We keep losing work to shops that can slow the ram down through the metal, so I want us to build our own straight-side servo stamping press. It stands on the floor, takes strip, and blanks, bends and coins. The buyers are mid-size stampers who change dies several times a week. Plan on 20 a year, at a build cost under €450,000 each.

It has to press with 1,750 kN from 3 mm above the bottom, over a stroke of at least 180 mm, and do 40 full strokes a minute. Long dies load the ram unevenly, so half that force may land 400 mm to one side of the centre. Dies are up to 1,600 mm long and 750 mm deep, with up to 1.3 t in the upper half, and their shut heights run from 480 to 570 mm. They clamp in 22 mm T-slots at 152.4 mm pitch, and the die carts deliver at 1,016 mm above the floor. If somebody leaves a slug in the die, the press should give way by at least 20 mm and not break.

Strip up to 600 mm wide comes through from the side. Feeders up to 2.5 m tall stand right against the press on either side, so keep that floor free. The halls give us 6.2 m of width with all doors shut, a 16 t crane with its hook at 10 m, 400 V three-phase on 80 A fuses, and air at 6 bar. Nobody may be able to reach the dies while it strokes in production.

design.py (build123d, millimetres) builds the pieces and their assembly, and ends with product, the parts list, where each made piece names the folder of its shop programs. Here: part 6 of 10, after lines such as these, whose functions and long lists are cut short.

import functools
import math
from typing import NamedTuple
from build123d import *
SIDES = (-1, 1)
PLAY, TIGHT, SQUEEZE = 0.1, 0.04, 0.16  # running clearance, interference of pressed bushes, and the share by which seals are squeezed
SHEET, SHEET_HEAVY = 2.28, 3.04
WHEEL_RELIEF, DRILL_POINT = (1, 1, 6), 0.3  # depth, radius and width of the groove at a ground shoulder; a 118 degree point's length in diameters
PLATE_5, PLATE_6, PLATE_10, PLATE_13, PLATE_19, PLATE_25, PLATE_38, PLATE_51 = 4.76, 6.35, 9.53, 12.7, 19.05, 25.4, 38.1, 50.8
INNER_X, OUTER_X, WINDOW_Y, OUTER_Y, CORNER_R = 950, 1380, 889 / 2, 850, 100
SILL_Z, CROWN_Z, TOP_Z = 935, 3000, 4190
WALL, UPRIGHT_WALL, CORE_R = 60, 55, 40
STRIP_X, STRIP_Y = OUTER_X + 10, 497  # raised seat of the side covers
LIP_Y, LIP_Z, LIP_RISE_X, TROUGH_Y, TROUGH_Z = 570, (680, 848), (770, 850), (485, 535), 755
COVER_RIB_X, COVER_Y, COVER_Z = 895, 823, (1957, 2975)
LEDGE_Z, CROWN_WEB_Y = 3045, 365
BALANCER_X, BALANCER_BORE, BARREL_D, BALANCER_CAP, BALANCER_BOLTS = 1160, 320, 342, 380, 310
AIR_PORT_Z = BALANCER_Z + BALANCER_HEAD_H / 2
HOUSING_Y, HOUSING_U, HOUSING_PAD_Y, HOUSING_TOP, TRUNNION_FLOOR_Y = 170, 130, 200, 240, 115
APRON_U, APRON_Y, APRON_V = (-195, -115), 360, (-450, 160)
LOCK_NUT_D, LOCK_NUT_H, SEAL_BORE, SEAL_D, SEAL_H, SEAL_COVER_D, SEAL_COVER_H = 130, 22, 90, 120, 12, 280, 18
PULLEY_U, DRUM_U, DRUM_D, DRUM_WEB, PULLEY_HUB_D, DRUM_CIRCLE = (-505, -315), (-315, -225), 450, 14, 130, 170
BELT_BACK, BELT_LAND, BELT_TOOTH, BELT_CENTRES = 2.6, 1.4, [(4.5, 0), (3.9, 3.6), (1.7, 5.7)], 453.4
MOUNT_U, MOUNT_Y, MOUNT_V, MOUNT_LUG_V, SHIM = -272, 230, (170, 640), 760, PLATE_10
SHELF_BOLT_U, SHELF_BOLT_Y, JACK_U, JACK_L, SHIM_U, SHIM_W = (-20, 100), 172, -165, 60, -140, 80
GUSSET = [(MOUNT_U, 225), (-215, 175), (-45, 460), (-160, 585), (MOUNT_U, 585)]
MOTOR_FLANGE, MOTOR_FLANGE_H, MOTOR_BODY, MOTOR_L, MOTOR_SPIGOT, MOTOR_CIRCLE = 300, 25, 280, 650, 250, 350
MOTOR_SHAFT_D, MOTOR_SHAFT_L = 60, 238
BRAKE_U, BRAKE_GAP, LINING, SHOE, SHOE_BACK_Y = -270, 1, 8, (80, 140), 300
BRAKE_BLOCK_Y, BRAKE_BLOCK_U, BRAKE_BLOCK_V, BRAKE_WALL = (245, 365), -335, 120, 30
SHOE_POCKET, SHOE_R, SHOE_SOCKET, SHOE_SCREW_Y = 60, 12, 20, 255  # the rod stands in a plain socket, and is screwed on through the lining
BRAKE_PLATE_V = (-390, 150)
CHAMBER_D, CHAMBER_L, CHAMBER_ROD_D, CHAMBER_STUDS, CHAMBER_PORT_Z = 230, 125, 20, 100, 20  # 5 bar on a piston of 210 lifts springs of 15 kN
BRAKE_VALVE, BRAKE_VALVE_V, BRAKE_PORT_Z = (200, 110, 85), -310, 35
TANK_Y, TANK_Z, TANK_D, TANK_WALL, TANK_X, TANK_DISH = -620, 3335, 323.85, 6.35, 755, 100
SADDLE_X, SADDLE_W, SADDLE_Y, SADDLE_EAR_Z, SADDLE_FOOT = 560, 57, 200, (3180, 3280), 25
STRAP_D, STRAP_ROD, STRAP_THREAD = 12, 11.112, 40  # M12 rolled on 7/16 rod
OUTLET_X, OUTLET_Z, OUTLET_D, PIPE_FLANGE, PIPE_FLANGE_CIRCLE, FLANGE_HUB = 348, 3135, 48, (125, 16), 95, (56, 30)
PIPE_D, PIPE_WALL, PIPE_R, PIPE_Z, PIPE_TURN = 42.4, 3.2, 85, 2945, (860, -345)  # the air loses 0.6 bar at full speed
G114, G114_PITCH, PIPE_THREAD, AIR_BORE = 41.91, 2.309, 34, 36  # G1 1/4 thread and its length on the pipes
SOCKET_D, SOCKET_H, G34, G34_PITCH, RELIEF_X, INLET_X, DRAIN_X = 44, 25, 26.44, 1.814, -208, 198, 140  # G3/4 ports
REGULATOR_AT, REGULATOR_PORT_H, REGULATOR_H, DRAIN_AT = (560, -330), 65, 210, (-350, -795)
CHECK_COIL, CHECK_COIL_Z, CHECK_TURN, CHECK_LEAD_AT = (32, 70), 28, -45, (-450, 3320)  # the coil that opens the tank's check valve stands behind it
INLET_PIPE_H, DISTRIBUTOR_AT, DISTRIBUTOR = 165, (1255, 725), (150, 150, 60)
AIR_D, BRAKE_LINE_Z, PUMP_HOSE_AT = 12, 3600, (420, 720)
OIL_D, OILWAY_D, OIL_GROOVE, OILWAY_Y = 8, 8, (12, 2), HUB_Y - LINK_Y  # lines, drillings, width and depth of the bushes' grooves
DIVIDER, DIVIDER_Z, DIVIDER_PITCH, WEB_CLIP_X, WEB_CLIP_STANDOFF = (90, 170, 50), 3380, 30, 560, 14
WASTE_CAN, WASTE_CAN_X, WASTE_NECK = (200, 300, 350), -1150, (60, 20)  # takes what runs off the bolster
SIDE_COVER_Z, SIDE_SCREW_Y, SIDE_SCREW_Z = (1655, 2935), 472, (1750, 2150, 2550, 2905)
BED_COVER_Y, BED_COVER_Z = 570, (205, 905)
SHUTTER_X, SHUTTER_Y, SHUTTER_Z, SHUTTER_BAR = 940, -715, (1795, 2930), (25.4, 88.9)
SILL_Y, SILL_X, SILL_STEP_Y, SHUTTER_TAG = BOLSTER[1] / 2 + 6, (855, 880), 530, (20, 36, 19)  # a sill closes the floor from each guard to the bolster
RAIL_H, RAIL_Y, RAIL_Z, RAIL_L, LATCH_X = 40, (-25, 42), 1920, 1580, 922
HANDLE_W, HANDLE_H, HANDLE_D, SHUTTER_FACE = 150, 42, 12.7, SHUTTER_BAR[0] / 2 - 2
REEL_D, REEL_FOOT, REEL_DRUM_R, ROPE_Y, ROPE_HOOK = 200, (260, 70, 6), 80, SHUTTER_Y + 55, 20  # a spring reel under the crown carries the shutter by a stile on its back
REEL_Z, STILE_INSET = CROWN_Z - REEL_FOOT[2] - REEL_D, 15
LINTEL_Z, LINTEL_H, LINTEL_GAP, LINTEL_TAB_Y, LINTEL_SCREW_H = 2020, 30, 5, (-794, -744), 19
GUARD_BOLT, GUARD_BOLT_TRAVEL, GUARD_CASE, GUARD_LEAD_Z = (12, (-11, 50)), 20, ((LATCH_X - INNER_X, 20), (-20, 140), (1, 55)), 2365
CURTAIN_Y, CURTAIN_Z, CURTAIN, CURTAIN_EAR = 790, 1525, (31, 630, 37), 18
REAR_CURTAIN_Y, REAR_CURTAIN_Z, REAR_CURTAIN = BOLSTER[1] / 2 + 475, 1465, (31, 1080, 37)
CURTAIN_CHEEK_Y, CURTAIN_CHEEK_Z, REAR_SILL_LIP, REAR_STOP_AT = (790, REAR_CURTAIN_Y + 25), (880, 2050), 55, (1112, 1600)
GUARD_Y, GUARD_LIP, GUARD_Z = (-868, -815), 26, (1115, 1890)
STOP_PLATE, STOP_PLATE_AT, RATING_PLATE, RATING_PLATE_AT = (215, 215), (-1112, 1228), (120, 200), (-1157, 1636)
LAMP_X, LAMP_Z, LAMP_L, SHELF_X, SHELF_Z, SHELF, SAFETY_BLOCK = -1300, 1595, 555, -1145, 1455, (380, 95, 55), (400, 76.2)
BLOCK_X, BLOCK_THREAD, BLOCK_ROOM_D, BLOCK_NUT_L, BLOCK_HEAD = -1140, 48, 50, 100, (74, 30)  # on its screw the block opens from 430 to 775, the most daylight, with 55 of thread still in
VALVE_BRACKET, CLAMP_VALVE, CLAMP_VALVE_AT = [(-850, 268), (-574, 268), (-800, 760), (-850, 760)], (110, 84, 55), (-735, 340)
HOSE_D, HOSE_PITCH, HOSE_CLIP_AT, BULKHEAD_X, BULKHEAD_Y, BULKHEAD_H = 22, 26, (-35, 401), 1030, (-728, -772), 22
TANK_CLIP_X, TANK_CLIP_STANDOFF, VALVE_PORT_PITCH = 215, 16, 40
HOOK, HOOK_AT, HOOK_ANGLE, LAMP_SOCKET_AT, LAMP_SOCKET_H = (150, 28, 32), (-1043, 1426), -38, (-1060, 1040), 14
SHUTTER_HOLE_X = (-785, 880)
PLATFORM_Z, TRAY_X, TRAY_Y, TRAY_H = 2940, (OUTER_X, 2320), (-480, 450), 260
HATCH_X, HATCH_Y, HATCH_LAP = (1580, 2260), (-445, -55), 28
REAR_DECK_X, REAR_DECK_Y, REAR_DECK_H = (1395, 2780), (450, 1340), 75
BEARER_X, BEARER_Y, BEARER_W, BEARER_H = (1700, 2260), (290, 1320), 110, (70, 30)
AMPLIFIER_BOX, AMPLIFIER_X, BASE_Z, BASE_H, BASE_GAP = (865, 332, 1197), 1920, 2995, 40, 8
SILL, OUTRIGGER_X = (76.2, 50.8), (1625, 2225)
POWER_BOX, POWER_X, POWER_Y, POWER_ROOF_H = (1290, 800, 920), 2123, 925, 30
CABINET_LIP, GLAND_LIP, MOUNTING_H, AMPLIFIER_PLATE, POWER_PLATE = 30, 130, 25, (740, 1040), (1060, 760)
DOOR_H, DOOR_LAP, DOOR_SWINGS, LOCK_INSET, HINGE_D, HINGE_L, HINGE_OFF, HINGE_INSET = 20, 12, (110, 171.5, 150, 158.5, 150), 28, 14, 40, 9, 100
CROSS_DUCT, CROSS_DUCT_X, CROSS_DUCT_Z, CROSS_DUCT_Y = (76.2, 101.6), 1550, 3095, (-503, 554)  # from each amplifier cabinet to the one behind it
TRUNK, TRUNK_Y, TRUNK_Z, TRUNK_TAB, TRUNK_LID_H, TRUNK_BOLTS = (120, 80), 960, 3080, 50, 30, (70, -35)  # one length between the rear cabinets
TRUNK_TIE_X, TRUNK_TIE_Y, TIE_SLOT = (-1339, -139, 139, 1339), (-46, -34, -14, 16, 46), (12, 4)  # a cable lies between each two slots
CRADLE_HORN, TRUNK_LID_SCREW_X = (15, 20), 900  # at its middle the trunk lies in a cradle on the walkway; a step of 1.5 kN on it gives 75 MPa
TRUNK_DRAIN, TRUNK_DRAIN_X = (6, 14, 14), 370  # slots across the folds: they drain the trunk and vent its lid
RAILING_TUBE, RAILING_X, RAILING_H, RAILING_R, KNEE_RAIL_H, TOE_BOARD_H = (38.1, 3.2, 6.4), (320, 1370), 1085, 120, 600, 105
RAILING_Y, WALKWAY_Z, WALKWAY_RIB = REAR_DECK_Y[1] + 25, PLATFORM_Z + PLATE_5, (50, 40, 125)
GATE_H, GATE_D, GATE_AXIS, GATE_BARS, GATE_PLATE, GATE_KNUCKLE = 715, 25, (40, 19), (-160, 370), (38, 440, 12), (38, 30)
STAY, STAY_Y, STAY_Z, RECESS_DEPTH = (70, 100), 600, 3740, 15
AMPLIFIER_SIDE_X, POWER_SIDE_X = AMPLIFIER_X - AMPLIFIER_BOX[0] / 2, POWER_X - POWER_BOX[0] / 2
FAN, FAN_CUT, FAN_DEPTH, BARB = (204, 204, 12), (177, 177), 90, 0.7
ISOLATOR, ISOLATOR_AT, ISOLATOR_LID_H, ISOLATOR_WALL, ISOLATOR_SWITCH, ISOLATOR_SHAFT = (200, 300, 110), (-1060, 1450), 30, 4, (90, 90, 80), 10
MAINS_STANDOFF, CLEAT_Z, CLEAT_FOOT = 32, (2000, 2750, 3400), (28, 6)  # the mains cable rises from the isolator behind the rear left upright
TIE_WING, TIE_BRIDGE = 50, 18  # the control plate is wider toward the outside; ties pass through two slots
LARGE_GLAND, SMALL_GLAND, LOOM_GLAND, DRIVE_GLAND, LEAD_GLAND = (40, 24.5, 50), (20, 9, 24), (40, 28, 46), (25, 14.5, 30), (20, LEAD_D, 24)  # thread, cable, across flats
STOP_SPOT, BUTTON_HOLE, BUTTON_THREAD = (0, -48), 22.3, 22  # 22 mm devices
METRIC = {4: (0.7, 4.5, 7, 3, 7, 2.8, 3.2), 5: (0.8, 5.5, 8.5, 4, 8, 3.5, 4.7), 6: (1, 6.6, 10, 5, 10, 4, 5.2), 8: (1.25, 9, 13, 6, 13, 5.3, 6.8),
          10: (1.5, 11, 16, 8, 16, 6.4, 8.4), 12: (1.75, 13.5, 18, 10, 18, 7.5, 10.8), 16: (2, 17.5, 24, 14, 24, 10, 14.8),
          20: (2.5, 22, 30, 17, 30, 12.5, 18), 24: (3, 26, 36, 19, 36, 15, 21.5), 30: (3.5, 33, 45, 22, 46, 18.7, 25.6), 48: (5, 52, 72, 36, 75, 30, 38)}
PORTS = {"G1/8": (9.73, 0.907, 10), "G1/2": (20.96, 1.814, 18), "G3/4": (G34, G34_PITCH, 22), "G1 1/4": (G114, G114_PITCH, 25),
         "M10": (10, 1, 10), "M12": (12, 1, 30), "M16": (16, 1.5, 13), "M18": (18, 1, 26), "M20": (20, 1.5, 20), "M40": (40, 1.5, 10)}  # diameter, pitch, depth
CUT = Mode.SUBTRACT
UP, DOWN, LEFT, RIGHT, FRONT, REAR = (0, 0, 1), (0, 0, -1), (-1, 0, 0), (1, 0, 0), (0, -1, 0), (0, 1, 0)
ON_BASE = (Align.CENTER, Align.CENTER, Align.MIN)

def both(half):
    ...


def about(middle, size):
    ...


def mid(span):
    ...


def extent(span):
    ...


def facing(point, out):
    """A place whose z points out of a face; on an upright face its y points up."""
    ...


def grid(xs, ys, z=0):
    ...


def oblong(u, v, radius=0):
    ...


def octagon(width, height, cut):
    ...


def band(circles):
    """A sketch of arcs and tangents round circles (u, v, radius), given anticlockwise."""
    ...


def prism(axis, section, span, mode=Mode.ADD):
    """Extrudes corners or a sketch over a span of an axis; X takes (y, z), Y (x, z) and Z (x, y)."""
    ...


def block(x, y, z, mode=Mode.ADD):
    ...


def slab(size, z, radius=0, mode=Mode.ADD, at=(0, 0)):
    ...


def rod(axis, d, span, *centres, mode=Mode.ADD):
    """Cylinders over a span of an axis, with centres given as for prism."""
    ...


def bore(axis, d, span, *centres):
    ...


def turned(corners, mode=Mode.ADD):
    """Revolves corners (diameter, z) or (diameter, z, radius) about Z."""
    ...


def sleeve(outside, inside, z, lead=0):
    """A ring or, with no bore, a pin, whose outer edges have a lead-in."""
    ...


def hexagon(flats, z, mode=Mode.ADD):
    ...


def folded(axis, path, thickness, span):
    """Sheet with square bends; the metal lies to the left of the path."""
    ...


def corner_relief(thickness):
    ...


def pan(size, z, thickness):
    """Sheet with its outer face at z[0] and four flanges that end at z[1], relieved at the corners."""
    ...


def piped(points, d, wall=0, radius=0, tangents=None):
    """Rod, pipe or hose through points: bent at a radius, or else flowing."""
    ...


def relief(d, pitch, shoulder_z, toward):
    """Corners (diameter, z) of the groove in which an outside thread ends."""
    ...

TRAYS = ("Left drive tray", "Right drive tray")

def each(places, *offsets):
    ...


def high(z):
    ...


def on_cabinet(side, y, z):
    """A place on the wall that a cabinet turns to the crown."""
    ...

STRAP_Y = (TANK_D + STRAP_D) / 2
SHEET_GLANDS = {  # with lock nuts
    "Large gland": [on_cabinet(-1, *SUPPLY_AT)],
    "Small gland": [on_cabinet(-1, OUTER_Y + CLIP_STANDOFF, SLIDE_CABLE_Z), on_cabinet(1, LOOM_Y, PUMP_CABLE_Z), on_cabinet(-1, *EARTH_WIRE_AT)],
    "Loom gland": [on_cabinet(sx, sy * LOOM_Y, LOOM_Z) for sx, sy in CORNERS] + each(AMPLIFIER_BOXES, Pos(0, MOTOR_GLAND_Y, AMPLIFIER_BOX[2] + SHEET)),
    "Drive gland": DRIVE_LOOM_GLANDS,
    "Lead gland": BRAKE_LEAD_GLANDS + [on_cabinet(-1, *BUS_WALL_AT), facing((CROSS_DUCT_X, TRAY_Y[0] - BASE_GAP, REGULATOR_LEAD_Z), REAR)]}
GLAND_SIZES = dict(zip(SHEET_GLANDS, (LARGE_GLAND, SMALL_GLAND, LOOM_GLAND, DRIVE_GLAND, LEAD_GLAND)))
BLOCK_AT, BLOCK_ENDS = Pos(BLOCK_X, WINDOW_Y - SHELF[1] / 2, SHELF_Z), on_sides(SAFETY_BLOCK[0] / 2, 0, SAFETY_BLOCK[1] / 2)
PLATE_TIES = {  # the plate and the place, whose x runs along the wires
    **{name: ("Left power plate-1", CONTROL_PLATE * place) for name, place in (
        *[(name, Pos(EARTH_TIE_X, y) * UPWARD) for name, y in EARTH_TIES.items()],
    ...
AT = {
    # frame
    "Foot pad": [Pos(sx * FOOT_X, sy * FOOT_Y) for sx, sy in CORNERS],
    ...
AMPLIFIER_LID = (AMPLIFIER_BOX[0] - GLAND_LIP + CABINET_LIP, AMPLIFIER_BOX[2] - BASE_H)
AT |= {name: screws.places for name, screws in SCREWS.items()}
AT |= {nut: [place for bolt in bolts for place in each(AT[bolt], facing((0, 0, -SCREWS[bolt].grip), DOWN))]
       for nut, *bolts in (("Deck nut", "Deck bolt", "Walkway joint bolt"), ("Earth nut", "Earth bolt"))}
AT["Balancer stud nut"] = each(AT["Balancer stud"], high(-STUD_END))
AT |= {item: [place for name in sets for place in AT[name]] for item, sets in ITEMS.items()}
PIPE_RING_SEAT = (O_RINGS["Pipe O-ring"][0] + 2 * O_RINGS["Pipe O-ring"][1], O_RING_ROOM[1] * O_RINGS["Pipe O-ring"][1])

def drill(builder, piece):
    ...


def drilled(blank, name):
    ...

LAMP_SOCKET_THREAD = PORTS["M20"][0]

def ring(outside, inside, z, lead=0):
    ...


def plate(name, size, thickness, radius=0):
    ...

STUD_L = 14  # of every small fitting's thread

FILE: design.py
def make_motor_plate():
    half = [(MOUNT_Y, MOUNT_V[0]), (MOUNT_Y, MOUNT_LUG_V, 45), (MOUNT_Y - 110, MOUNT_LUG_V, 45), (MOUNT_Y - 110, MOUNT_V[1], 25)]
    with BuildPart() as face:
        prism("Z", half + [(-y, *rest) for y, *rest in half[::-1]], (0, PLATE_38))
        bore("Z", DRUM_D + 24, (0, PLATE_38))
        bore("Z", MOTOR_SPIGOT, (0, PLATE_38), (0, BELT_CENTRES))
        bore("Z", 50, (0, PLATE_38), *grid(both(MOUNT_Y - 55), [MOUNT_LUG_V - 55]))  # lifting eyes
        drill(face, "Motor plate")
    return face.part


def make_motor_shelf():
    with BuildPart() as shelf:
        block((MOUNT_U, HOUSING_U), both(MOUNT_Y - 1.5 * PLATE_19), (0, PLATE_38))
        drill(shelf, "Motor shelf")
    return shelf.part


def make_motor_gusset():
    with BuildPart() as gusset:
        prism("Y", GUSSET, both(PLATE_19 / 2))
        bore("Y", 24, both(PLATE_19), (-180, 535))
    return gusset.part


def make_motor_shim():
    with BuildPart() as shim:
        block((SHIM_U, HOUSING_U), (-SHIM_W, 0), (0, SHIM))
        for u in SHELF_BOLT_U:
            prism("Z", band([(u, y, METRIC[20][1] / 2) for y in (-SHIM_W, SHELF_BOLT_Y - HOUSING_PAD_Y)]), (0, SHIM), CUT)
    return shim.part


MOTOR_GLANDS = [facing((-MOTOR_BODY / 2 - 40, side * 100, 400), (0, side, 0)) for side in SIDES]  # the cable ends on studs in the box; the rear gland is blanked


def make_servo_motor_case():
    with BuildPart() as case:
        rod("Z", MOTOR_SPIGOT - PLAY, (-5, 0))
        slab((MOTOR_FLANGE, MOTOR_FLANGE), (0, MOTOR_FLANGE_H), 20)
        prism("Z", octagon(MOTOR_BODY, MOTOR_BODY, 66), (MOTOR_FLANGE_H, MOTOR_L - 130))
        sleeve(MOTOR_BODY - 20, 0, (MOTOR_L - 150, MOTOR_L), 15)  # cowl over encoder and fan
        block((-MOTOR_BODY / 2 - 75, 0), both(70), (300, 500))  # terminal box
        with Locations(*MOTOR_GLANDS):
            rod("Z", LOOM_GLAND[2], (-30, 0))
        bore("Z", MOTOR_SHAFT_D + PLAY, (-5, 120))
        drill(case, "Servo motor case")
    return case.part


def make_servo_motor_shaft():
    return ring(MOTOR_SHAFT_D, 0, (-MOTOR_SHAFT_L, 120 - PLAY), 1.5)


def make_brake_plate():
    with BuildPart() as carrier:
        prism("Z", oblong(both(APRON_Y), BRAKE_PLATE_V, 20), (0, PLATE_19))
        prism("Z", band([(0, 0, SEAL_COVER_D / 2 + 10), (0, APRON_Y, SEAL_COVER_D / 2 + 10)]), (0, PLATE_19), CUT)
        drill(carrier, "Brake plate")
    return carrier.part


BRAKE_BLOCK = ((BRAKE_BLOCK_U - BRAKE_U, APRON_U[0] - PLATE_19 - BRAKE_U), both(BRAKE_BLOCK_V), (0, extent(BRAKE_BLOCK_Y)))


def make_brake_bracket():
    with BuildPart() as bracket:
        block(*BRAKE_BLOCK)
        slab(SHOE, (0, SHOE_POCKET), SHOE_R, CUT)
        drill(bracket, "Brake bracket")
    return bracket.part


LINING_D = DRUM_D + 2 * BRAKE_GAP
SHOE_OUTLINE = oblong(*[both(size / 2 - PLAY) for size in SHOE], SHOE_R + 1)
CHAMBER_PORTS = [Rot(0, 0, side * 125) * facing((CHAMBER_D / 2 + 5, 0, CHAMBER_PORT_Z), RIGHT) for side in SIDES]  # the upper one is plugged


def make_brake_shoe():
    with BuildPart() as shoe:
        prism("Z", SHOE_OUTLINE, (DRUM_D / 4, SHOE_BACK_Y))
        bore("X", LINING_D + 2 * LINING, both(SHOE[0]))
        drill(shoe, "Brake shoe")
    return shoe.part


def make_brake_lining():
    with BuildPart() as lining:
        rod("X", LINING_D + 2 * LINING, both(SHOE[0]))
        bore("X", LINING_D, both(SHOE[0]))
        slab([size - 2 for size in SHOE], (0, DRUM_D), SHOE_R + 1, Mode.INTERSECT)
        bore("Z", 18, (0, DRUM_D))
    return lining.part


def make_brake_chamber():
    with BuildPart() as chamber:
        turned([(0, 0), (CHAMBER_D - 20, 0, 12), (CHAMBER_D - 12, 35), (CHAMBER_D, 35), (CHAMBER_D, 52), (CHAMBER_D - 12, 52),
                (CHAMBER_D - 20, CHAMBER_L - 18, 35), (62, CHAMBER_L - 10), (62, CHAMBER_L, 3), (0, CHAMBER_L)])
        hexagon(22, (CHAMBER_L, CHAMBER_L + 14))  # release bolt
        with Locations(*CHAMBER_PORTS):
            rod("Z", 24, (-25, 0))
        bore("Z", CHAMBER_ROD_D, (0, 60))
        drill(chamber, "Brake chamber")
    return chamber.part


def make_brake_chamber_rod():
    return drilled(ring(CHAMBER_ROD_D - PLAY, 0, (-SHOE_SOCKET, BRAKE_BLOCK_Y[1] - SHOE_BACK_Y + 60), 1), "Brake chamber rod")


def make_brake_valve():
    width, height, depth = BRAKE_VALVE
    with BuildPart() as valve:
        slab((60, height + 40), (0, 10), 6)
        slab(BRAKE_VALVE, (0, depth), 6)
        rod("Z", 44, (depth, depth + 50), *grid(both(width / 4), [12]))  # solenoids
        rod("Z", 36, (depth, depth + 30), (0, -28))  # silencer
        drill(valve, "Brake valve")
    return valve.part


# ---------------------------------------------------------------- air

TANK_OPENINGS = [(SOCKET_D, -1, RELIEF_X), (SOCKET_D, -1, INLET_X), (SOCKET_D, 1, DRAIN_X), *[(OUTLET_D, 1, x) for x in both(OUTLET_X)]]


def make_tank_shell():
    with BuildPart() as shell:
        sleeve(TANK_D, TANK_D - 2 * TANK_WALL, both(TANK_X))
        for d, side, z in TANK_OPENINGS:
            bore("X", d, (0, side * TANK_D), (0, z))
    return shell.part


def make_tank_end():
    skirt = 20
    with BuildPart() as end:
        with BuildSketch(Plane.XZ):
            for wall, mode in ((0, Mode.ADD), (TANK_WALL, CUT)):
                with Locations((0, skirt)):
                    Ellipse(TANK_D / 2 - wall, TANK_DISH - skirt - wall, mode=mode)
            with Locations((0, skirt)):
                Rectangle(TANK_D, TANK_D, align=Align.MIN, mode=Mode.INTERSECT)
            with Locations((TANK_D / 2 - TANK_WALL, 0)):
                Rectangle(TANK_WALL, skirt, align=Align.MIN)
        revolve(axis=Axis.Z)
    return end.part


SOCKET_Z, OUTLET_H = (-SOCKET_H - 10, 0), TANK_Z - TANK_D / 2 + 10 - OUTLET_Z


def make_tank_socket():
    return ring(SOCKET_D, G34, SOCKET_Z, 1)


def make_tank_outlet():
    with BuildPart() as outlet:
        sleeve(PIPE_FLANGE[0], AIR_BORE, (0, PIPE_FLANGE[1]), 1)
        sleeve(OUTLET_D, AIR_BORE, (0, OUTLET_H))
        bore("Z", PIPE_RING_SEAT[0], (0, PIPE_RING_SEAT[1]))
        drill(outlet, "Tank outlet")
    return outlet.part


def saddle_casting():
    under, top = (z - LEDGE_Z for z in SADDLE_EAR_Z)
    half = [(SADDLE_Y, 0), (SADDLE_Y, SADDLE_FOOT), (130, SADDLE_FOOT, 15), (130, under, 15), (SADDLE_Y, under), (SADDLE_Y, top, 8)]
    with BuildPart() as saddle:
        prism("X", half + [(-y, *rest) for y, *rest in half[::-1]], both(SADDLE_W / 2))
        bore("X", TANK_D, both(SADDLE_W), (0, TANK_Z - LEDGE_Z))
    return saddle.part


def make_tank_saddle():
    return drilled(saddle_casting(), "Tank saddle")


STRAP_END_Z = SADDLE_EAR_Z[0] - 22 - TANK_Z


def make_tank_strap():
    with BuildPart() as strap:
        with BuildLine(Plane.YZ):
            Line((-STRAP_Y, STRAP_END_Z), (-STRAP_Y, 0))
            ThreePointArc((-STRAP_Y, 0), (0, STRAP_Y), (STRAP_Y, 0))
            Line((STRAP_Y, 0), (STRAP_Y, STRAP_END_Z))
        with BuildSketch(Plane((0, -STRAP_Y, STRAP_END_Z))):
            Circle(STRAP_ROD / 2)
        sweep()
        rod("Z", STRAP_D, (STRAP_END_Z, STRAP_END_Z + STRAP_THREAD), *grid([0], both(STRAP_Y)))
    return strap.part


def tank_fitting(height):
    """The G3/4 stud and hexagon that every fitting on the tank begins with."""
    rod("Z", G34, (-STUD_L, 0))
    hexagon(46, (0, height))


def make_relief_valve():
    with BuildPart() as valve:
        tank_fitting(45)
        turned([(0, 45), (34, 45), (34, 65), (58, 75, 6), (58, 115, 6), (38, 130), (34, 175), (18, 185), (16, 215), (0, 215)])
    return valve.part


TANK_INLET_H, DRAIN_COCK_H, DRAIN_SPOUT = 130, 50, (115, 34)


def make_tank_inlet():
    with BuildPart() as valve:
        tank_fitting(55)
        turned([(0, 55), (30, 55), (30, 90), (26, 90), (26, TANK_INLET_H), (0, TANK_INLET_H)])
        rod("Y", CHECK_COIL[0], (0, CHECK_COIL[1]), (0, CHECK_COIL_Z))
    return valve.part


def make_drain_cock():
    with BuildPart() as cock:
        tank_fitting(14)
        slab((32, 32), (14, DRAIN_COCK_H), 5)
        rod("Y", 18, (0, DRAIN_SPOUT[0]), (0, DRAIN_SPOUT[1]))
        rod("X", 10, (0, 26), (0, 30))
        block((26, 30), (-8, 70), about(30, 14))  # lever
    return cock.part


def make_pipe_flange():
    with BuildPart() as flange:
        sleeve(PIPE_FLANGE[0], G114, (0, PIPE_FLANGE[1]), 1)
        sleeve(FLANGE_HUB[0], G114, (0, FLANGE_HUB[1]), 1)
        drill(flange, "Pipe flange")
    return flange.part


PIPE_THREAD_Z = (OUTLET_Z - 2, OUTLET_Z - 2 - PIPE_THREAD)
AIR_PIPE_WAY = [(OUTLET_X, TANK_Y, PIPE_THREAD_Z[0]), (OUTLET_X, TANK_Y, PIPE_Z), (PIPE_TURN[0], TANK_Y, PIPE_Z), (*PIPE_TURN, PIPE_Z), (BALANCER_X, PIPE_TURN[1], PIPE_Z),
                (BALANCER_X, PIPE_TURN[1], AIR_PORT_Z), (BALANCER_X, -BALANCER_CAP / 2 - 3, AIR_PORT_Z)]


def pipe_thread(d, length, end, onward):
    """Brings a pipe's end down to the diameter of its thread."""
    with Locations(facing(end, Vector(onward) - Vector(end))):
        add(ring(d + 2, d, (0, length)), mode=CUT)


def make_right_air_pipe():
    with BuildPart() as pipe:
        piped(AIR_PIPE_WAY, PIPE_D, PIPE_WALL, PIPE_R)
        pipe_thread(G114, PIPE_THREAD, *AIR_PIPE_WAY[:2])
    return pipe.part


def make_left_air_pipe():
    return mirror(make_right_air_pipe(), Plane.YZ)


def make_port_flange():
    with BuildPart() as flange:
        slab((112, 68), (0, PLATE_13), 20)
        bore("Z", PIPE_D + PLAY, (0, PLATE_13))
        drill(flange, "Port flange")
    return flange.part

def make_balancer_regulator():
    with BuildPart() as regulator:
        slab((100, 124), (0, 6), 6)
        slab((100, 70), (6, 105), 10)
        turned([(0, 105), (68, 105), (60, 150), (36, 165), (56, 170), (56, REGULATOR_H, 6), (0, REGULATOR_H)])
        rod("Y", 63, (-62, -35), (0, REGULATOR_PORT_H + 5))  # gauge
        bore("X", G34, (32, 50), (0, REGULATOR_PORT_H))
        drill(regulator, "Balancer regulator")
    return regulator.part


INLET_END = [end - start for start, end in zip(REGULATOR_AT, DISTRIBUTOR_AT)]
INLET_PIPE_WAY = [(35, 0, 0), (190, 0, 0), (190, 0, INLET_PIPE_H), (INLET_END[0], 0, INLET_PIPE_H), (*INLET_END, INLET_PIPE_H), (*INLET_END, DISTRIBUTOR[2] - REGULATOR_PORT_H - 15)]
INLET_PIPE, INLET_THREAD = (26.9, 2.6, 55), 20  # diameter, wall, bend radius


def make_air_inlet_pipe():
    with BuildPart() as pipe:
        piped(INLET_PIPE_WAY, *INLET_PIPE)
        for way in (INLET_PIPE_WAY, INLET_PIPE_WAY[::-1]):
            pipe_thread(G34, INLET_THREAD, *way[:2])
    return pipe.part


def make_air_distributor():
    return plate("Air distributor", DISTRIBUTOR, DISTRIBUTOR[2], 6)


def make_air_service_unit():
    with BuildPart() as unit:
        slab((310, 160), (0, 4), 6)
        for x in (95, 30, -35, -100):
            slab((63, 80), (4, 84), 5, at=(x, 0))
        rod("Z", 44, (84, 108), (95, 0))  # lockable dump valve
        rod("Y", 52, (-190, -40), (30, 46))  # filter bowl
        rod("Y", 46, (40, 105), (30, 46))  # regulator knob
        rod("Z", 50, (84, 104), (30, 0))  # gauge
        block(about(-35, 30), (40, 95), (28, 62))  # soft-start solenoid
        rod("Z", 30, (84, 124), (-100, 0))  # pressure switch
        bore("Y", G34, (-40, -22), (95, 46))  # shop air
        drill(unit, "Air service unit")
    return unit.part


def make_clamp_coupling():
    with BuildPart() as coupling:
        rod("Z", PORTS["G1/2"][0], (-STUD_L, 16))
        hose_tail()
        hexagon(24, (0, 12))
        sleeve(27, 12, (16, 44), 1.5)
    return coupling.part


def line_clip(name, d):
    half = d / 2 + 3
    with BuildPart() as clip:
        prism("Z", oblong(both(7), (-28, half), 3), (0, 2))
        prism("X", [(-half, 0), (half, 0), (half, WEB_CLIP_STANDOFF + half, half - 0.5), (-half, WEB_CLIP_STANDOFF + half, half - 0.5)], both(7))
        bore("X", d, both(7), (0, WEB_CLIP_STANDOFF))
        drill(clip, name)
    return clip.part


def make_air_clip():
    return line_clip("Air clip", AIR_D)


def make_oil_clip():
    return line_clip("Oil clip", OIL_D)


def make_air_gland():
    return gland((SMALL_GLAND[0], AIR_D, SMALL_GLAND[2]))


def make_oil_gland():
    return gland((SMALL_GLAND[0], OIL_D, SMALL_GLAND[2]))


def make_oil_divider():
    with BuildPart() as divider:
        slab(DIVIDER, (0, DIVIDER[2]), 3)
        with GridLocations(0, DIVIDER_PITCH, 1, 5):
            block(both(DIVIDER[0] / 2), both(0.5), about(DIVIDER[2], 2), CUT)  # seams of its four elements
        rod("Y", 16, (DIVIDER[1] / 2, DIVIDER[1] / 2 + 45), (25, DIVIDER[2] / 2))  # cycle switch
        drill(divider, "Oil divider")
    return divider.part


def make_grease_nipple():
    with BuildPart() as nipple:
        turned([(0, -5.5), (10, -5.5), (10, 3), (7, 3), (4.5, 7), (6.5, 9), (6.5, 10), (4, 12), (0, 12)])
        hexagon(11, (0, 3))
    return nipple.part


def make_valve_bracket():
    with BuildPart() as bracket:
        prism("Z", [(*corner, 8) for corner in VALVE_BRACKET], (0, PLATE_10))
        prism("Z", [(-815, 420, 10), (-690, 420, 10), (-815, 690, 10)], (0, PLATE_10), CUT)
        bore("Z", 2 * VALVE_PORT_PITCH, (0, PLATE_10), CLAMP_VALVE_AT)
        drill(bracket, "Valve bracket")
    return bracket.part


def make_die_clamp_valve():
    with BuildPart() as valve:
        slab((156, CLAMP_VALVE[1]), (0, 8), 4)
        slab(CLAMP_VALVE, (8, CLAMP_VALVE[2]), 3)
        rod("Y", 38, (42, 100), *grid(both(28), [32]))  # solenoids
        drill(valve, "Die clamp valve")
    return valve.part


HOSE_STANDOFF = 36


def make_hose_clamp():
    with BuildPart() as clamp:
        slab((30, 88), (0, 54), 4)
        bore("X", HOSE_D, both(15), *grid(both(HOSE_PITCH / 2), [HOSE_STANDOFF]))
        drill(clamp, "Hose clamp")
    return clamp.part


HOSE_TAIL, HOSE_TAIL_D, ADAPTER_H = WALL + 25, 8.5, 18


def hose_tail():
    """A shank through the wall, and beyond it the tail for a hose of 12 x 8."""
    rod("Z", 14, (-WALL, 0))
    rod("Z", HOSE_TAIL_D, (-HOSE_TAIL, 0))


def make_bulkhead_fitting():
    with BuildPart() as fitting:
        rod("Z", G34, (-STUD_L, 0))
        hose_tail()
        hexagon(32, (0, BULKHEAD_H))
    return fitting.part


def hose_adapter(size, stud, across):
    d = PORTS[size][0]
    with BuildPart() as adapter:
        rod("Z", d, (-stud, ADAPTER_H))
        hexagon(across, (0, 10))
    return adapter.part


def make_oil_adapter():
    return hose_adapter("G1/8", STUD_L / 2, 14)


def make_drain_adapter():
    return hose_adapter("G3/4", STUD_L, 32)


def make_air_outlet_manifold():
    with BuildPart() as manifold:
        slab((210, 90), (0, 40), 4)
        with GridLocations(56, 0, 3, 1):
            block(both(20), both(35), (40, 85))  # valves
            rod("Y", 24, (-110, -45), (0, 20))  # quick couplings
        drill(manifold, "Air outlet manifold")
    return manifold.part


def make_waste_can():
    with BuildPart() as can:
        slab(WASTE_CAN, (0, WASTE_CAN[2]), 25)
        slab([side - 6 for side in WASTE_CAN], (3, WASTE_CAN[2] - 3), 22, CUT)
        rod("Z", WASTE_NECK[0], (WASTE_CAN[2], WASTE_CAN[2] + WASTE_NECK[1]))  # cap with a hose tail
        bore("Z", 6, (3, WASTE_CAN[2] + WASTE_NECK[1]), (20, 0))  # vent
    return can.part


def make_lubrication_unit():
    with BuildPart() as unit:
        slab((240, 540), (0, 6), 8)
        slab((240, 460), (6, 260), 15)  # tank
        rod("Z", 140, (260, 500), (0, -120))  # pump motor
        rod("Z", 90, (260, 420), (0, 60))  # filter
        rod("Z", 50, (260, 300), (50, 170))  # filler
        drill(unit, "Lubrication unit")
    return unit.part


# ---------------------------------------------------------------- covers and guards

def lipped_cover(name, size, lip_width):
    """A flat cover whose lower edge is folded inward between its seats."""
    bottom, relief = -size[1] / 2, 3 * SHEET
    with BuildPart() as cover:
        slab(size, (0, SHEET), 3)
        block(both(lip_width / 2 + SHEET), (bottom, bottom + relief), (0, SHEET), CUT)
        folded("X", [(bottom + relief, SHEET), (bottom, SHEET), (bottom, -25)], SHEET, both(lip_width / 2))
        drill(cover, name)
    return cover.part


def make_slide_cover():
    return lipped_cover("Slide cover", (2 * INNER_X - 8, extent(COVER_Z)), 2 * COVER_RIB_X - 10)


def make_side_cover():
    return lipped_cover("Side cover", (2 * STRIP_Y, extent(SIDE_COVER_Z)), 2 * WINDOW_Y - 10)


def make_bed_cover():
    return plate("Bed cover", (2 * BED_COVER_Y, extent(BED_COVER_Z)), SHEET, 3)


LATCH_THREAD, LATCH_PIN, LATCH_TRAVEL, LATCH_NECK = 16, 8, 8, 11  # index plunger M16 x 1.5
RAIL_GROOVE = oblong(both(SHUTTER_BAR[0] / 2 + 0.3), (INNER_X - SHUTTER_X - 0.5, RAIL_H))
SHUTTER_BAR_WALL, BOW_BEND = (2, 3), 1.5  # wall and corner radius; bend radius in diameters
BLOCK_SECTION = octagon(SAFETY_BLOCK[1], SAFETY_BLOCK[1], 12)


def make_shutter_rail():
    with BuildPart() as rail:
        block(both(RAIL_L / 2), RAIL_Y, (0, RAIL_H))
        prism("X", RAIL_GROOVE, both(RAIL_L / 2), CUT)
        drill(rail, "Shutter rail")
    return rail.part


def make_shutter_bar():
    wall, radius = SHUTTER_BAR_WALL
    with BuildPart() as bar:
        prism("X", oblong(both(SHUTTER_BAR[0] / 2), (0, SHUTTER_BAR[1]), radius), both(SHUTTER_X))
        prism("X", oblong(both(SHUTTER_BAR[0] / 2 - wall), (wall, SHUTTER_BAR[1] - wall), radius - wall), both(SHUTTER_X), CUT)
    return bar.part


def make_shutter_panel():
    height, half = extent(SHUTTER_Z) - SHUTTER_BAR[1], SHUTTER_BAR[0] / 2
    with BuildPart() as panel:
        pan((2 * SHUTTER_X, height), (SHUTTER_FACE, -half), SHEET)
        bore("Z", LATCH_PIN + 1, (0, half), (-LATCH_X, RAIL_Z - SHUTTER_Z[1] + height / 2))
        bore("Z", 6, (0, half), *grid(SHUTTER_HOLE_X, [RAIL_Z - SHUTTER_Z[1] + height / 2]))
    return panel.part


def bow_corners(width, height):
    return [(-width / 2, 0, 0), (-width / 2, 0, height), (width / 2, 0, height), (width / 2, 0, 0)]


def bow(width, height, d):
    with BuildPart() as handle:
        piped(bow_corners(width, height), d, radius=BOW_BEND * d)
    return handle.part


def make_shutter_stile():
    back, edge, nose = SHUTTER_Y - SHUTTER_FACE + SHEET, SHUTTER_Y + SHUTTER_BAR[0] / 2, ROPE_Y + ROPE_HOOK
    low, top = SHUTTER_Z[0] + SHUTTER_BAR[1] + STILE_INSET, SHUTTER_Z[1] - STILE_INSET
    with BuildPart() as stile:
        prism("X", [(back, low), (edge, low), (edge, REEL_Z - 6 * ROPE_HOOK, 20), (nose, REEL_Z - 2 * ROPE_HOOK, 10), (nose, REEL_Z, 5), (edge, REEL_Z, 5), (edge, top), (back, top)],
              both(PLATE_5 / 2))
        bore("X", 10, both(PLATE_5), (ROPE_Y, REEL_Z - ROPE_HOOK))
    return stile.part


def make_shutter_lintel():
    front, middle, back = 2 - COVER_Y, mid(LINTEL_TAB_Y), SHUTTER_Y - SHUTTER_FACE - LINTEL_GAP
    with BuildPart() as lintel:
        folded("X", [(front, LINTEL_H), (front, 0), (middle, 0)], SHEET, both(COVER_RIB_X - LINTEL_GAP))
        folded("X", [(middle, 0), (back, 0), (back, LINTEL_H)], SHEET, both(INNER_X - RAIL_H - LINTEL_GAP))
        folded("Y", [(-INNER_X, LINTEL_H), (-INNER_X, 0), (INNER_X, 0), (INNER_X, LINTEL_H)], SHEET, LINTEL_TAB_Y)
        drill(lintel, "Shutter lintel")
    return lintel.part


def make_guard_lock_case():
    with BuildPart() as case:
        block(*GUARD_CASE)
        fillet(case.edges().filter_by(Axis.X), 4)
        bore("Z", GUARD_BOLT[0] + PLAY, GUARD_BOLT[1])
        drill(case, "Guard lock case")
    return case.part


def make_guard_lock_bolt():
    return ring(GUARD_BOLT[0], 0, GUARD_BOLT[1], 1)


def make_shutter_sill():
    half = [(SILL_X[1], SHUTTER_Y + SHUTTER_BAR[0] / 2), (SILL_X[1], -SILL_STEP_Y, 5), (SILL_X[0], -SILL_STEP_Y, 3), (SILL_X[0], -SILL_Y, 5)]  # stepped to pass the gibs
    with BuildPart() as sill:
        prism("Z", half + [(-x, *rest) for x, *rest in half[::-1]], (0, SHEET))
    return sill.part


def make_shutter_tag():
    with BuildPart() as tag:
        slab(SHUTTER_TAG, (0, SHUTTER_TAG[2]), 3)
    return tag.part


def make_shutter_handle():
    return bow(HANDLE_W, -HANDLE_H, HANDLE_D)


def make_spring_reel():
    half, height = REEL_D / 2, REEL_FOOT[2] + REEL_D
    with BuildPart() as reel:
        slab(REEL_FOOT, (0, REEL_FOOT[2]), 8)
        prism("Y", [(-half, 0), (half, 0), (half, height, half - 1), (-half, height, half - 1)], both(REEL_FOOT[1] / 2 - 3))
        rod("Z", 24, (half, height), (REEL_DRUM_R, 0))  # rope guide
        drill(reel, "Spring reel")
    return reel.part


def make_shutter_latch_body():
    with BuildPart() as body:
        rod("Z", LATCH_THREAD, (-LATCH_NECK, 0))
        hexagon(19, (0, 8))
        bore("Z", LATCH_PIN + 0.06, (-LATCH_NECK, 8))
    return body.part


def make_shutter_latch_pin():
    with BuildPart() as pin:
        sleeve(LATCH_PIN, 0, (-LATCH_NECK - LATCH_TRAVEL, 10), 0.6)
        turned([(0, 8), (19, 8), (17, 17), (31, 22, 2), (31, 30, 4), (0, 30)])
    return pin.part


SHUTTER_SWITCH_REACH, SHUTTER_SWITCH_H = RAIL_Y[1] - SHUTTER_BAR[0] / 2 - 1.3, 25


def make_shutter_switch():
    with BuildPart() as switch:
        rod("Z", PORTS["M12"][0], (-SHUTTER_SWITCH_REACH, SHUTTER_SWITCH_H))
        hexagon(17, (0, 4))  # lock nut
    return switch.part


def curtain_bar(name, size):
    width, length, depth = size
    with BuildPart() as bar:
        slab((26, length + 2 * CURTAIN_EAR + 24), (0, 3), 3)
        prism("Y", oblong(both(width / 2), (3, depth), 3), both(length / 2))
        slab((18, length - 30), about(depth, 2), 0, CUT)  # window
        drill(bar, name)
    return bar.part


def make_light_curtain():
    return curtain_bar("Light curtain", CURTAIN)


def make_rear_light_curtain():
    return curtain_bar("Rear light curtain", REAR_CURTAIN)


def make_curtain_cheek():
    (near, far), (low, top), clear_y, clear_z = CURTAIN_CHEEK_Y, CURTAIN_CHEEK_Z, OUTER_Y + 5, COVER_Z[0] - 7
    with BuildPart() as cheek:
        prism("Z", [(near, SILL_Z), (clear_y, SILL_Z, 4), (clear_y, low, 8), (far, low, 8), (far, top, 8), (clear_y, top, 8), (clear_y, clear_z, 4), (near, clear_z, 8)], (0, PLATE_6))
        drill(cheek, "Curtain cheek")
    return cheek.part


REAR_SILL_Y = REAR_CURTAIN_Y - REAR_CURTAIN[0] / 2 - PLATE_5 - 1


def make_rear_sill():
    with BuildPart() as sill:
        folded("X", [(SILL_Y, 0), (REAR_SILL_Y, 0), (REAR_SILL_Y, -REAR_SILL_LIP)], PLATE_5, both(INNER_X - PLATE_6))
    return sill.part


def make_sill_rib():
    foot, relief = LIP_Z[1] - SILL_Z, 8
    with BuildPart() as rib:
        prism("X", [(SILL_Y, 0), (SILL_Y, -25), (TROUGH_Y[1], foot), (LIP_Y + 30, foot), (REAR_SILL_Y, -REAR_SILL_LIP), (REAR_SILL_Y, -relief), (REAR_SILL_Y - relief, 0)], both(PLATE_6 / 2))
    return rib.part


def make_curtain_guard():
    with BuildPart() as guard:
        folded("Z", [(GUARD_LIP, SHEET_HEAVY), (0, SHEET_HEAVY), (0, extent(GUARD_Y))], SHEET_HEAVY, both(extent(GUARD_Z) / 2))
        drill(guard, "Curtain guard")
    return guard.part


def make_stop_plate():
    with BuildPart() as panel:
        slab(STOP_PLATE, (0, SHEET), 4)
        bore("Z", BUTTON_HOLE, (0, SHEET))
        drill(panel, "Stop plate")
    return panel.part


def make_rating_plate():
    return plate("Rating plate", RATING_PLATE, SHEET, 4)


def make_die_lamp():
    with BuildPart() as lamp:
        slab((88, 56), (0, 6), 20)
        rod("Z", 36, (6, LAMP_L))
        for z in (0, LAMP_L - 55):
            sleeve(52, 0, (z, z + 55), 4)
        drill(lamp, "Die lamp")
    return lamp.part


def make_lamp_socket():
    with BuildPart() as socket:
        rod("Z", LAMP_SOCKET_THREAD, (-10, 0))
        hexagon(24, (0, 4))
        rod("Z", 15, (4, LAMP_SOCKET_H))
    return socket.part


def make_block_socket():
    return make_lamp_socket()


BLOCK_PLUG_L = 32


def make_block_plug():
    with BuildPart() as plug:
        turned([(15, -8), (19, -8), (19, 6), (16, 6), (14, BLOCK_PLUG_L, 3), (0, BLOCK_PLUG_L), (0, 0), (15, 0)])
    return plug.part


def make_cord_hook():
    with BuildPart() as hook:
        folded("Y", [(-14, 0), (58, 0), (58, HOOK[2]), (HOOK[0] - 14, HOOK[2])], PLATE_6, both(HOOK[1] / 2))
        bore("Z", 10, (0, HOOK[2] + PLATE_6), (HOOK[0] - 28, 0))
        drill(hook, "Cord hook")
    return hook.part


def make_block_shelf():
    with BuildPart() as shelf:
        folded("X", [(0, -SHELF[2]), (0, 0), (-SHELF[1], 0), (-SHELF[1], 18)], SHEET_HEAVY, both(SHELF[0] / 2))
        drill(shelf, "Block shelf")
    return shelf.part


def make_safety_block():
    length, side = SAFETY_BLOCK
    with BuildPart() as prop:
        prism("X", [(y, z + side / 2) for y, z in BLOCK_SECTION], both(length / 2))
        drill(prop, "Safety block")
        with Locations(BLOCK_ENDS[0] * high(-BLOCK_NUT_L)):
            Cone(BLOCK_ROOM_D / 2, 0, DRILL_POINT * BLOCK_ROOM_D, align=ON_BASE, mode=CUT)
    return prop.part


def make_block_screw():
    with BuildPart() as screw:
        sleeve(BLOCK_HEAD[0], 0, (0, BLOCK_HEAD[1]), 1)
        sleeve(BLOCK_THREAD, 0, (-SAFETY_BLOCK[0], 5), 3)
        turned(relief(BLOCK_THREAD, METRIC[BLOCK_THREAD][0], 0, -1), CUT)
        drill(screw, "Block screw")
    return screw.part


# ---------------------------------------------------------------- platforms and cabinets

DUCT_CUT = [side + PLAY for side in CROSS_DUCT]
OPENINGS = [  # in sheet: places on the outer face, and a diameter or a width and height
    *[(places, GLAND_SIZES[name][0] + 0.5) for name, places in SHEET_GLANDS.items()],
    (AT["Filter fan"] + AT["Outlet filter"], FAN_CUT),
    ([on_cabinet(side, TRUNK_Y, TRUNK_Z + TRUNK[1] / 2) for side in SIDES], [side - 2 * SHEET for side in TRUNK]),
    ([facing((x, y, CROSS_DUCT_Z), out) for x in both(CROSS_DUCT_X)
      for y, out in ((TRAY_Y[0] - BASE_GAP, REAR), (TRAY_Y[0], FRONT), (TRAY_Y[1], REAR), (POWER_Y - POWER_BOX[1] / 2, FRONT))], DUCT_CUT),
]


def pierce(builder, piece):
    """Cuts the openings and holes that fall on a piece of sheet."""
    for places, size in OPENINGS:
        mouths = [place for place in each([AT[piece][0].inverse()], *places) if builder.part.is_inside((place * high(-1)).position)]
        for mouth in mouths:
            with Locations(mouth):
                if isinstance(size, float):
                    bore("Z", size, (-PLATE_6, 0))
                else:
                    block(both(size[0] / 2), both(size[1] / 2), (-PLATE_6, 0), CUT)
    drill(builder, piece)


def tray(name, size, z, thickness):
    with BuildPart() as piece:
        pan(size, z, thickness)
        pierce(piece, name)
    return piece.part


def wrap(box, lips=(CABINET_LIP, CABINET_LIP)):
    """A cabinet's front and sides in one sheet, with lips at the open rear."""
    x, y = box[0] / 2, box[1] / 2
    folded("Z", [(lips[0] - x, y), (-x, y), (-x, -y), (x, -y), (x, y), (x - lips[1], y)], SHEET, (0, box[2]))


def cabinet_shell(name, *sizes):
    with BuildPart() as shell:
        wrap(*sizes)
        pierce(shell, name)
    return shell.part


def between_walls(box):
    return both(box[0] / 2 - SHEET)


def cabinet_lid(name, box, height):
    return plate(name, (box[0] - 8, height - 2), SHEET, 3)


def mounting_plate(name, size, wing=0):
    left, right = -size[0] / 2, size[0] / 2 + wing
    ties = [place_of(copy).inverse() * place for copy, place in PLATE_TIES.values() if copy in named(name)]
    with BuildPart() as piece:
        folded("Y", [(right, 0), (right, MOUNTING_H), (left, MOUNTING_H), (left, 0)], SHEET_HEAVY, both(size[1] / 2))
        for slot in each(ties, *[Pos(0, y) for y in both(TIE_BRIDGE / 2)]):
            with Locations(slot):
                Box(*TIE_SLOT, 2 * SHEET_HEAVY, mode=CUT)
        drill(piece, name)
    return piece.part


def drive_tray(name):
    """Its floor and sides are welded to the end plate, so that the sides carry it as beams."""
    x, y, corner = extent(TRAY_X) / 2, extent(TRAY_Y) / 2, corner_relief(PLATE_6)
    with BuildPart() as piece:
        folded("X", [(-y, TRAY_H), (-y, 0), (y, 0), (y, TRAY_H)], PLATE_6, (PLATE_13 - x, x - corner))
        folded("Y", [(0, 0), (x, 0), (x, TRAY_H)], PLATE_6, both(y - corner))
        slab([extent(span) - 2 * HATCH_LAP for span in (HATCH_X, HATCH_Y)], (0, PLATE_6), 30, CUT, (mid(HATCH_X) - mid(TRAY_X), mid(HATCH_Y) - mid(TRAY_Y)))
        if name == TRAYS[0]:
            mirror(about=Plane.YZ, mode=Mode.REPLACE)
        pierce(piece, name)
    return piece.part


def make_left_drive_tray():
    return drive_tray("Left drive tray")


def make_right_drive_tray():
    return drive_tray("Right drive tray")


def make_tray_end_plate():
    return plate("Tray end plate", (extent(TRAY_Y), TRAY_H), PLATE_13)


def make_tray_hatch():
    return plate("Tray hatch", (extent(HATCH_X), extent(HATCH_Y)), SHEET, 6)


def make_deck_bearer():
    half, length, (deep, shallow) = BEARER_W / 2, extent(BEARER_Y), BEARER_H
    with BuildPart() as bearer:
        folded("Y", [(half, -deep), (half, 0), (-half, 0), (-half, -deep)], PLATE_5, (0, length))
        prism("X", [(2 * (REAR_DECK_Y[0] - BEARER_Y[0]), -deep), (length, -deep), (length, -shallow)], both(half), CUT)
    return bearer.part


def box_tube(axis, size, low, span):
    with BuildPart() as tube:
        prism(axis, oblong(both(size[0] / 2), (low, low + size[1]), 2 * PLATE_5), span)
        prism(axis, oblong(both(size[0] / 2 - PLATE_5), (low + PLATE_5, low + size[1] - PLATE_5), PLATE_5), span, CUT)
    return tube.part


def make_cabinet_sill():
    return drilled(box_tube("X", SILL, 0, both(extent(TRAY_X) / 2)), "Cabinet sill")


def make_cross_duct():
    return drilled(box_tube("Y", CROSS_DUCT, -CROSS_DUCT[1] / 2, CROSS_DUCT_Y), "Cross duct")


def make_cable_trunk():
    half, end, relief = TRUNK[0] / 2, POWER_SIDE_X, 3 * SHEET
    with BuildPart() as trunk:
        folded("X", [(-half, TRUNK[1]), (-half, 0), (half, 0), (half, TRUNK[1])], SHEET, both(end - relief))
        folded("Y", [(end, -TRUNK_TAB), (end, SHEET), (-end, SHEET), (-end, -TRUNK_TAB)], SHEET, both(half - relief))
        with Locations(*grid(TRUNK_TIE_X, TRUNK_TIE_Y)):
            Box(*TIE_SLOT, SHEET, align=ON_BASE, mode=CUT)
        with Locations(*grid(both(TRUNK_DRAIN_X), both(half))):
            Box(*TRUNK_DRAIN, mode=CUT)
        drill(trunk, "Cable trunk")
    return trunk.part


def make_trunk_lid():
    half = TRUNK[0] / 2
    with BuildPart() as lid:
        folded("X", [(-half, -TRUNK_LID_H), (-half, SHEET), (half, SHEET), (half, -TRUNK_LID_H)], SHEET, both(POWER_SIDE_X - 2))
        with Locations(*grid([0], both(half))):
            Box(*TRUNK_DRAIN, mode=CUT)
        drill(lid, "Trunk lid")
    return lid.part


def make_cabinet_stay():
    with BuildPart() as stay:
        folded("Z", [(0, STAY[0]), (0, 0), (POWER_SIDE_X - OUTER_X + RECESS_DEPTH, 0)], PLATE_10, both(STAY[1] / 2))
        drill(stay, "Cabinet stay")
    return stay.part


def make_outrigger():
    reach = SILL[0] - AMPLIFIER_BOX[1] - BASE_GAP
    with BuildPart() as rib:
        prism("X", [(0, 0), (reach, 0), (reach, -10), (0, -40)], both(PLATE_10 / 2))
    return rib.part


def make_amplifier_base():
    return tray("Amplifier base", [size + 2 * BASE_GAP for size in AMPLIFIER_BOX[:2]], (0, BASE_H), SHEET_HEAVY)


def make_left_amplifier_shell():
    return cabinet_shell("Left amplifier shell", AMPLIFIER_BOX, (CABINET_LIP, GLAND_LIP))


def make_right_amplifier_shell():
    return cabinet_shell("Right amplifier shell", AMPLIFIER_BOX, (GLAND_LIP, CABINET_LIP))


def make_amplifier_roof():
    """Screwed in, so that the amplifier can be hoisted out past the drive unit."""
    return tray("Amplifier roof", (AMPLIFIER_BOX[0] - 2 * SHEET, AMPLIFIER_BOX[1] - 2 * SHEET - 1), (SHEET, SHEET - CABINET_LIP), SHEET)


def make_amplifier_lid():
    return cabinet_lid("Amplifier lid", AMPLIFIER_LID, AMPLIFIER_LID[1])


def make_amplifier_plate():
    return mounting_plate("Amplifier plate", AMPLIFIER_PLATE)


def make_left_deck():
    return tray("Left deck", (extent(REAR_DECK_X), extent(REAR_DECK_Y)), (0, REAR_DECK_H), PLATE_5)


def make_right_deck():
    return tray("Right deck", (extent(REAR_DECK_X), extent(REAR_DECK_Y)), (0, REAR_DECK_H), PLATE_5)


def make_walkway():
    width, height = REAR_DECK_Y[1] - OUTER_Y, REAR_DECK_H
    with BuildPart() as walkway:
        pan((2 * REAR_DECK_X[0], width), (0, height), PLATE_5)
        folded("X", [(0, 0), (width / 2, 0), (width / 2, TOE_BOARD_H)], PLATE_5, both(REAR_DECK_X[0] - corner_relief(PLATE_5)))
        slab((2 * MAINS_STANDOFF - 8, 4 * MAINS_STANDOFF), (0, height), 20, CUT, (ISOLATOR_AT[0], -width / 2))  # passes the mains cable
        drill(walkway, "Walkway")
    return walkway.part


def make_walkway_rib():
    (ear, depth, height), edge = WALKWAY_RIB, REAR_DECK_Y[1]
    with BuildPart() as rib:
        prism("X", [(OUTER_Y + 12, 0), (OUTER_Y + 12, -15), (edge, -depth), (edge + ear, -depth, 20), (edge + ear, height, 10), (edge, height, 10), (edge, 0, 4)], both(PLATE_10 / 2))
    return rib.part


def make_trunk_cradle():
    seat, half = TRUNK_Z - WALKWAY_Z, TRUNK[0] / 2 + 1
    side = [(half + CRADLE_HORN[0], 0), (half + CRADLE_HORN[0], seat + CRADLE_HORN[1], 5), (half, seat + CRADLE_HORN[1], 5), (half, seat, 2)]
    with BuildPart() as cradle:
        prism("X", side + [(-y, *rest) for y, *rest in side[::-1]], both(PLATE_6 / 2))
    return cradle.part


HAND_RAIL_WAY = [(side * extent(RAILING_X) / 2, 0, z) for side in SIDES for z in (0, RAILING_H)[::-side]]


def railing_section():
    size, wall, radius = RAILING_TUBE
    with BuildSketch(mode=Mode.PRIVATE) as section:
        RectangleRounded(size, size, radius)
        RectangleRounded(size - 2 * wall, size - 2 * wall, radius - wall, mode=CUT)
    return section.sketch


def make_hand_rail():
    with BuildPart() as rail:
        with BuildLine(mode=Mode.PRIVATE) as path:
            FilletPolyline(*HAND_RAIL_WAY, radius=RAILING_R)
        sweep(Pos(HAND_RAIL_WAY[0]) * railing_section(), path.wire())
        drill(rail, "Hand rail")
    return rail.part


def make_knee_rail():
    with BuildPart() as rail:
        prism("X", railing_section(), both((extent(RAILING_X) - RAILING_TUBE[0]) / 2))
        drill(rail, "Knee rail")
    return rail.part


def make_gate_hinge():
    (width, length, thickness), (d, height) = GATE_PLATE, GATE_KNUCKLE
    with BuildPart() as hinge:
        slab(GATE_PLATE, (0, thickness))
        for y in both((length - height) / 2):
            block((-width / 2, GATE_AXIS[0]), about(y, height), (0, GATE_AXIS[1]))
            rod("Y", d, about(y, height), GATE_AXIS)
        bore("Y", GATE_D + 2 * PLAY, both(length), GATE_AXIS)
        drill(hinge, "Gate hinge")
    return hinge.part


def make_gate():
    (x, z), (low, top), far, foot = GATE_AXIS, GATE_BARS, 2 * RAILING_X[0], -GATE_PLATE[1] / 2
    with BuildPart() as gate:
        rod("Y", GATE_D, (foot, top + GATE_D), GATE_AXIS)
        for y in (foot + GATE_KNUCKLE[1] + 6, -foot - GATE_KNUCKLE[1] - 6 - PLAY):
            rod("Y", GATE_KNUCKLE[0] - 2, about(y, 12), GATE_AXIS)  # collars over its springs
        piped([(x, low, z), (far, low, z), (far, top, z), (x, top, z)], GATE_D - 3, radius=60)
        rod("Z", 18, (0, z), (far, mid(GATE_BARS)))  # pad that shuts on the far post
    return gate.part


def make_left_power_shell():
    return cabinet_shell("Left power shell", POWER_BOX)


def make_right_power_shell():
    return cabinet_shell("Right power shell", POWER_BOX)


def make_power_roof():
    return tray("Power roof", [size + 24 for size in POWER_BOX[:2]], (SHEET, SHEET - POWER_ROOF_H), SHEET)


def door_opening(size):
    return [side - 2 * DOOR_LAP for side in size]
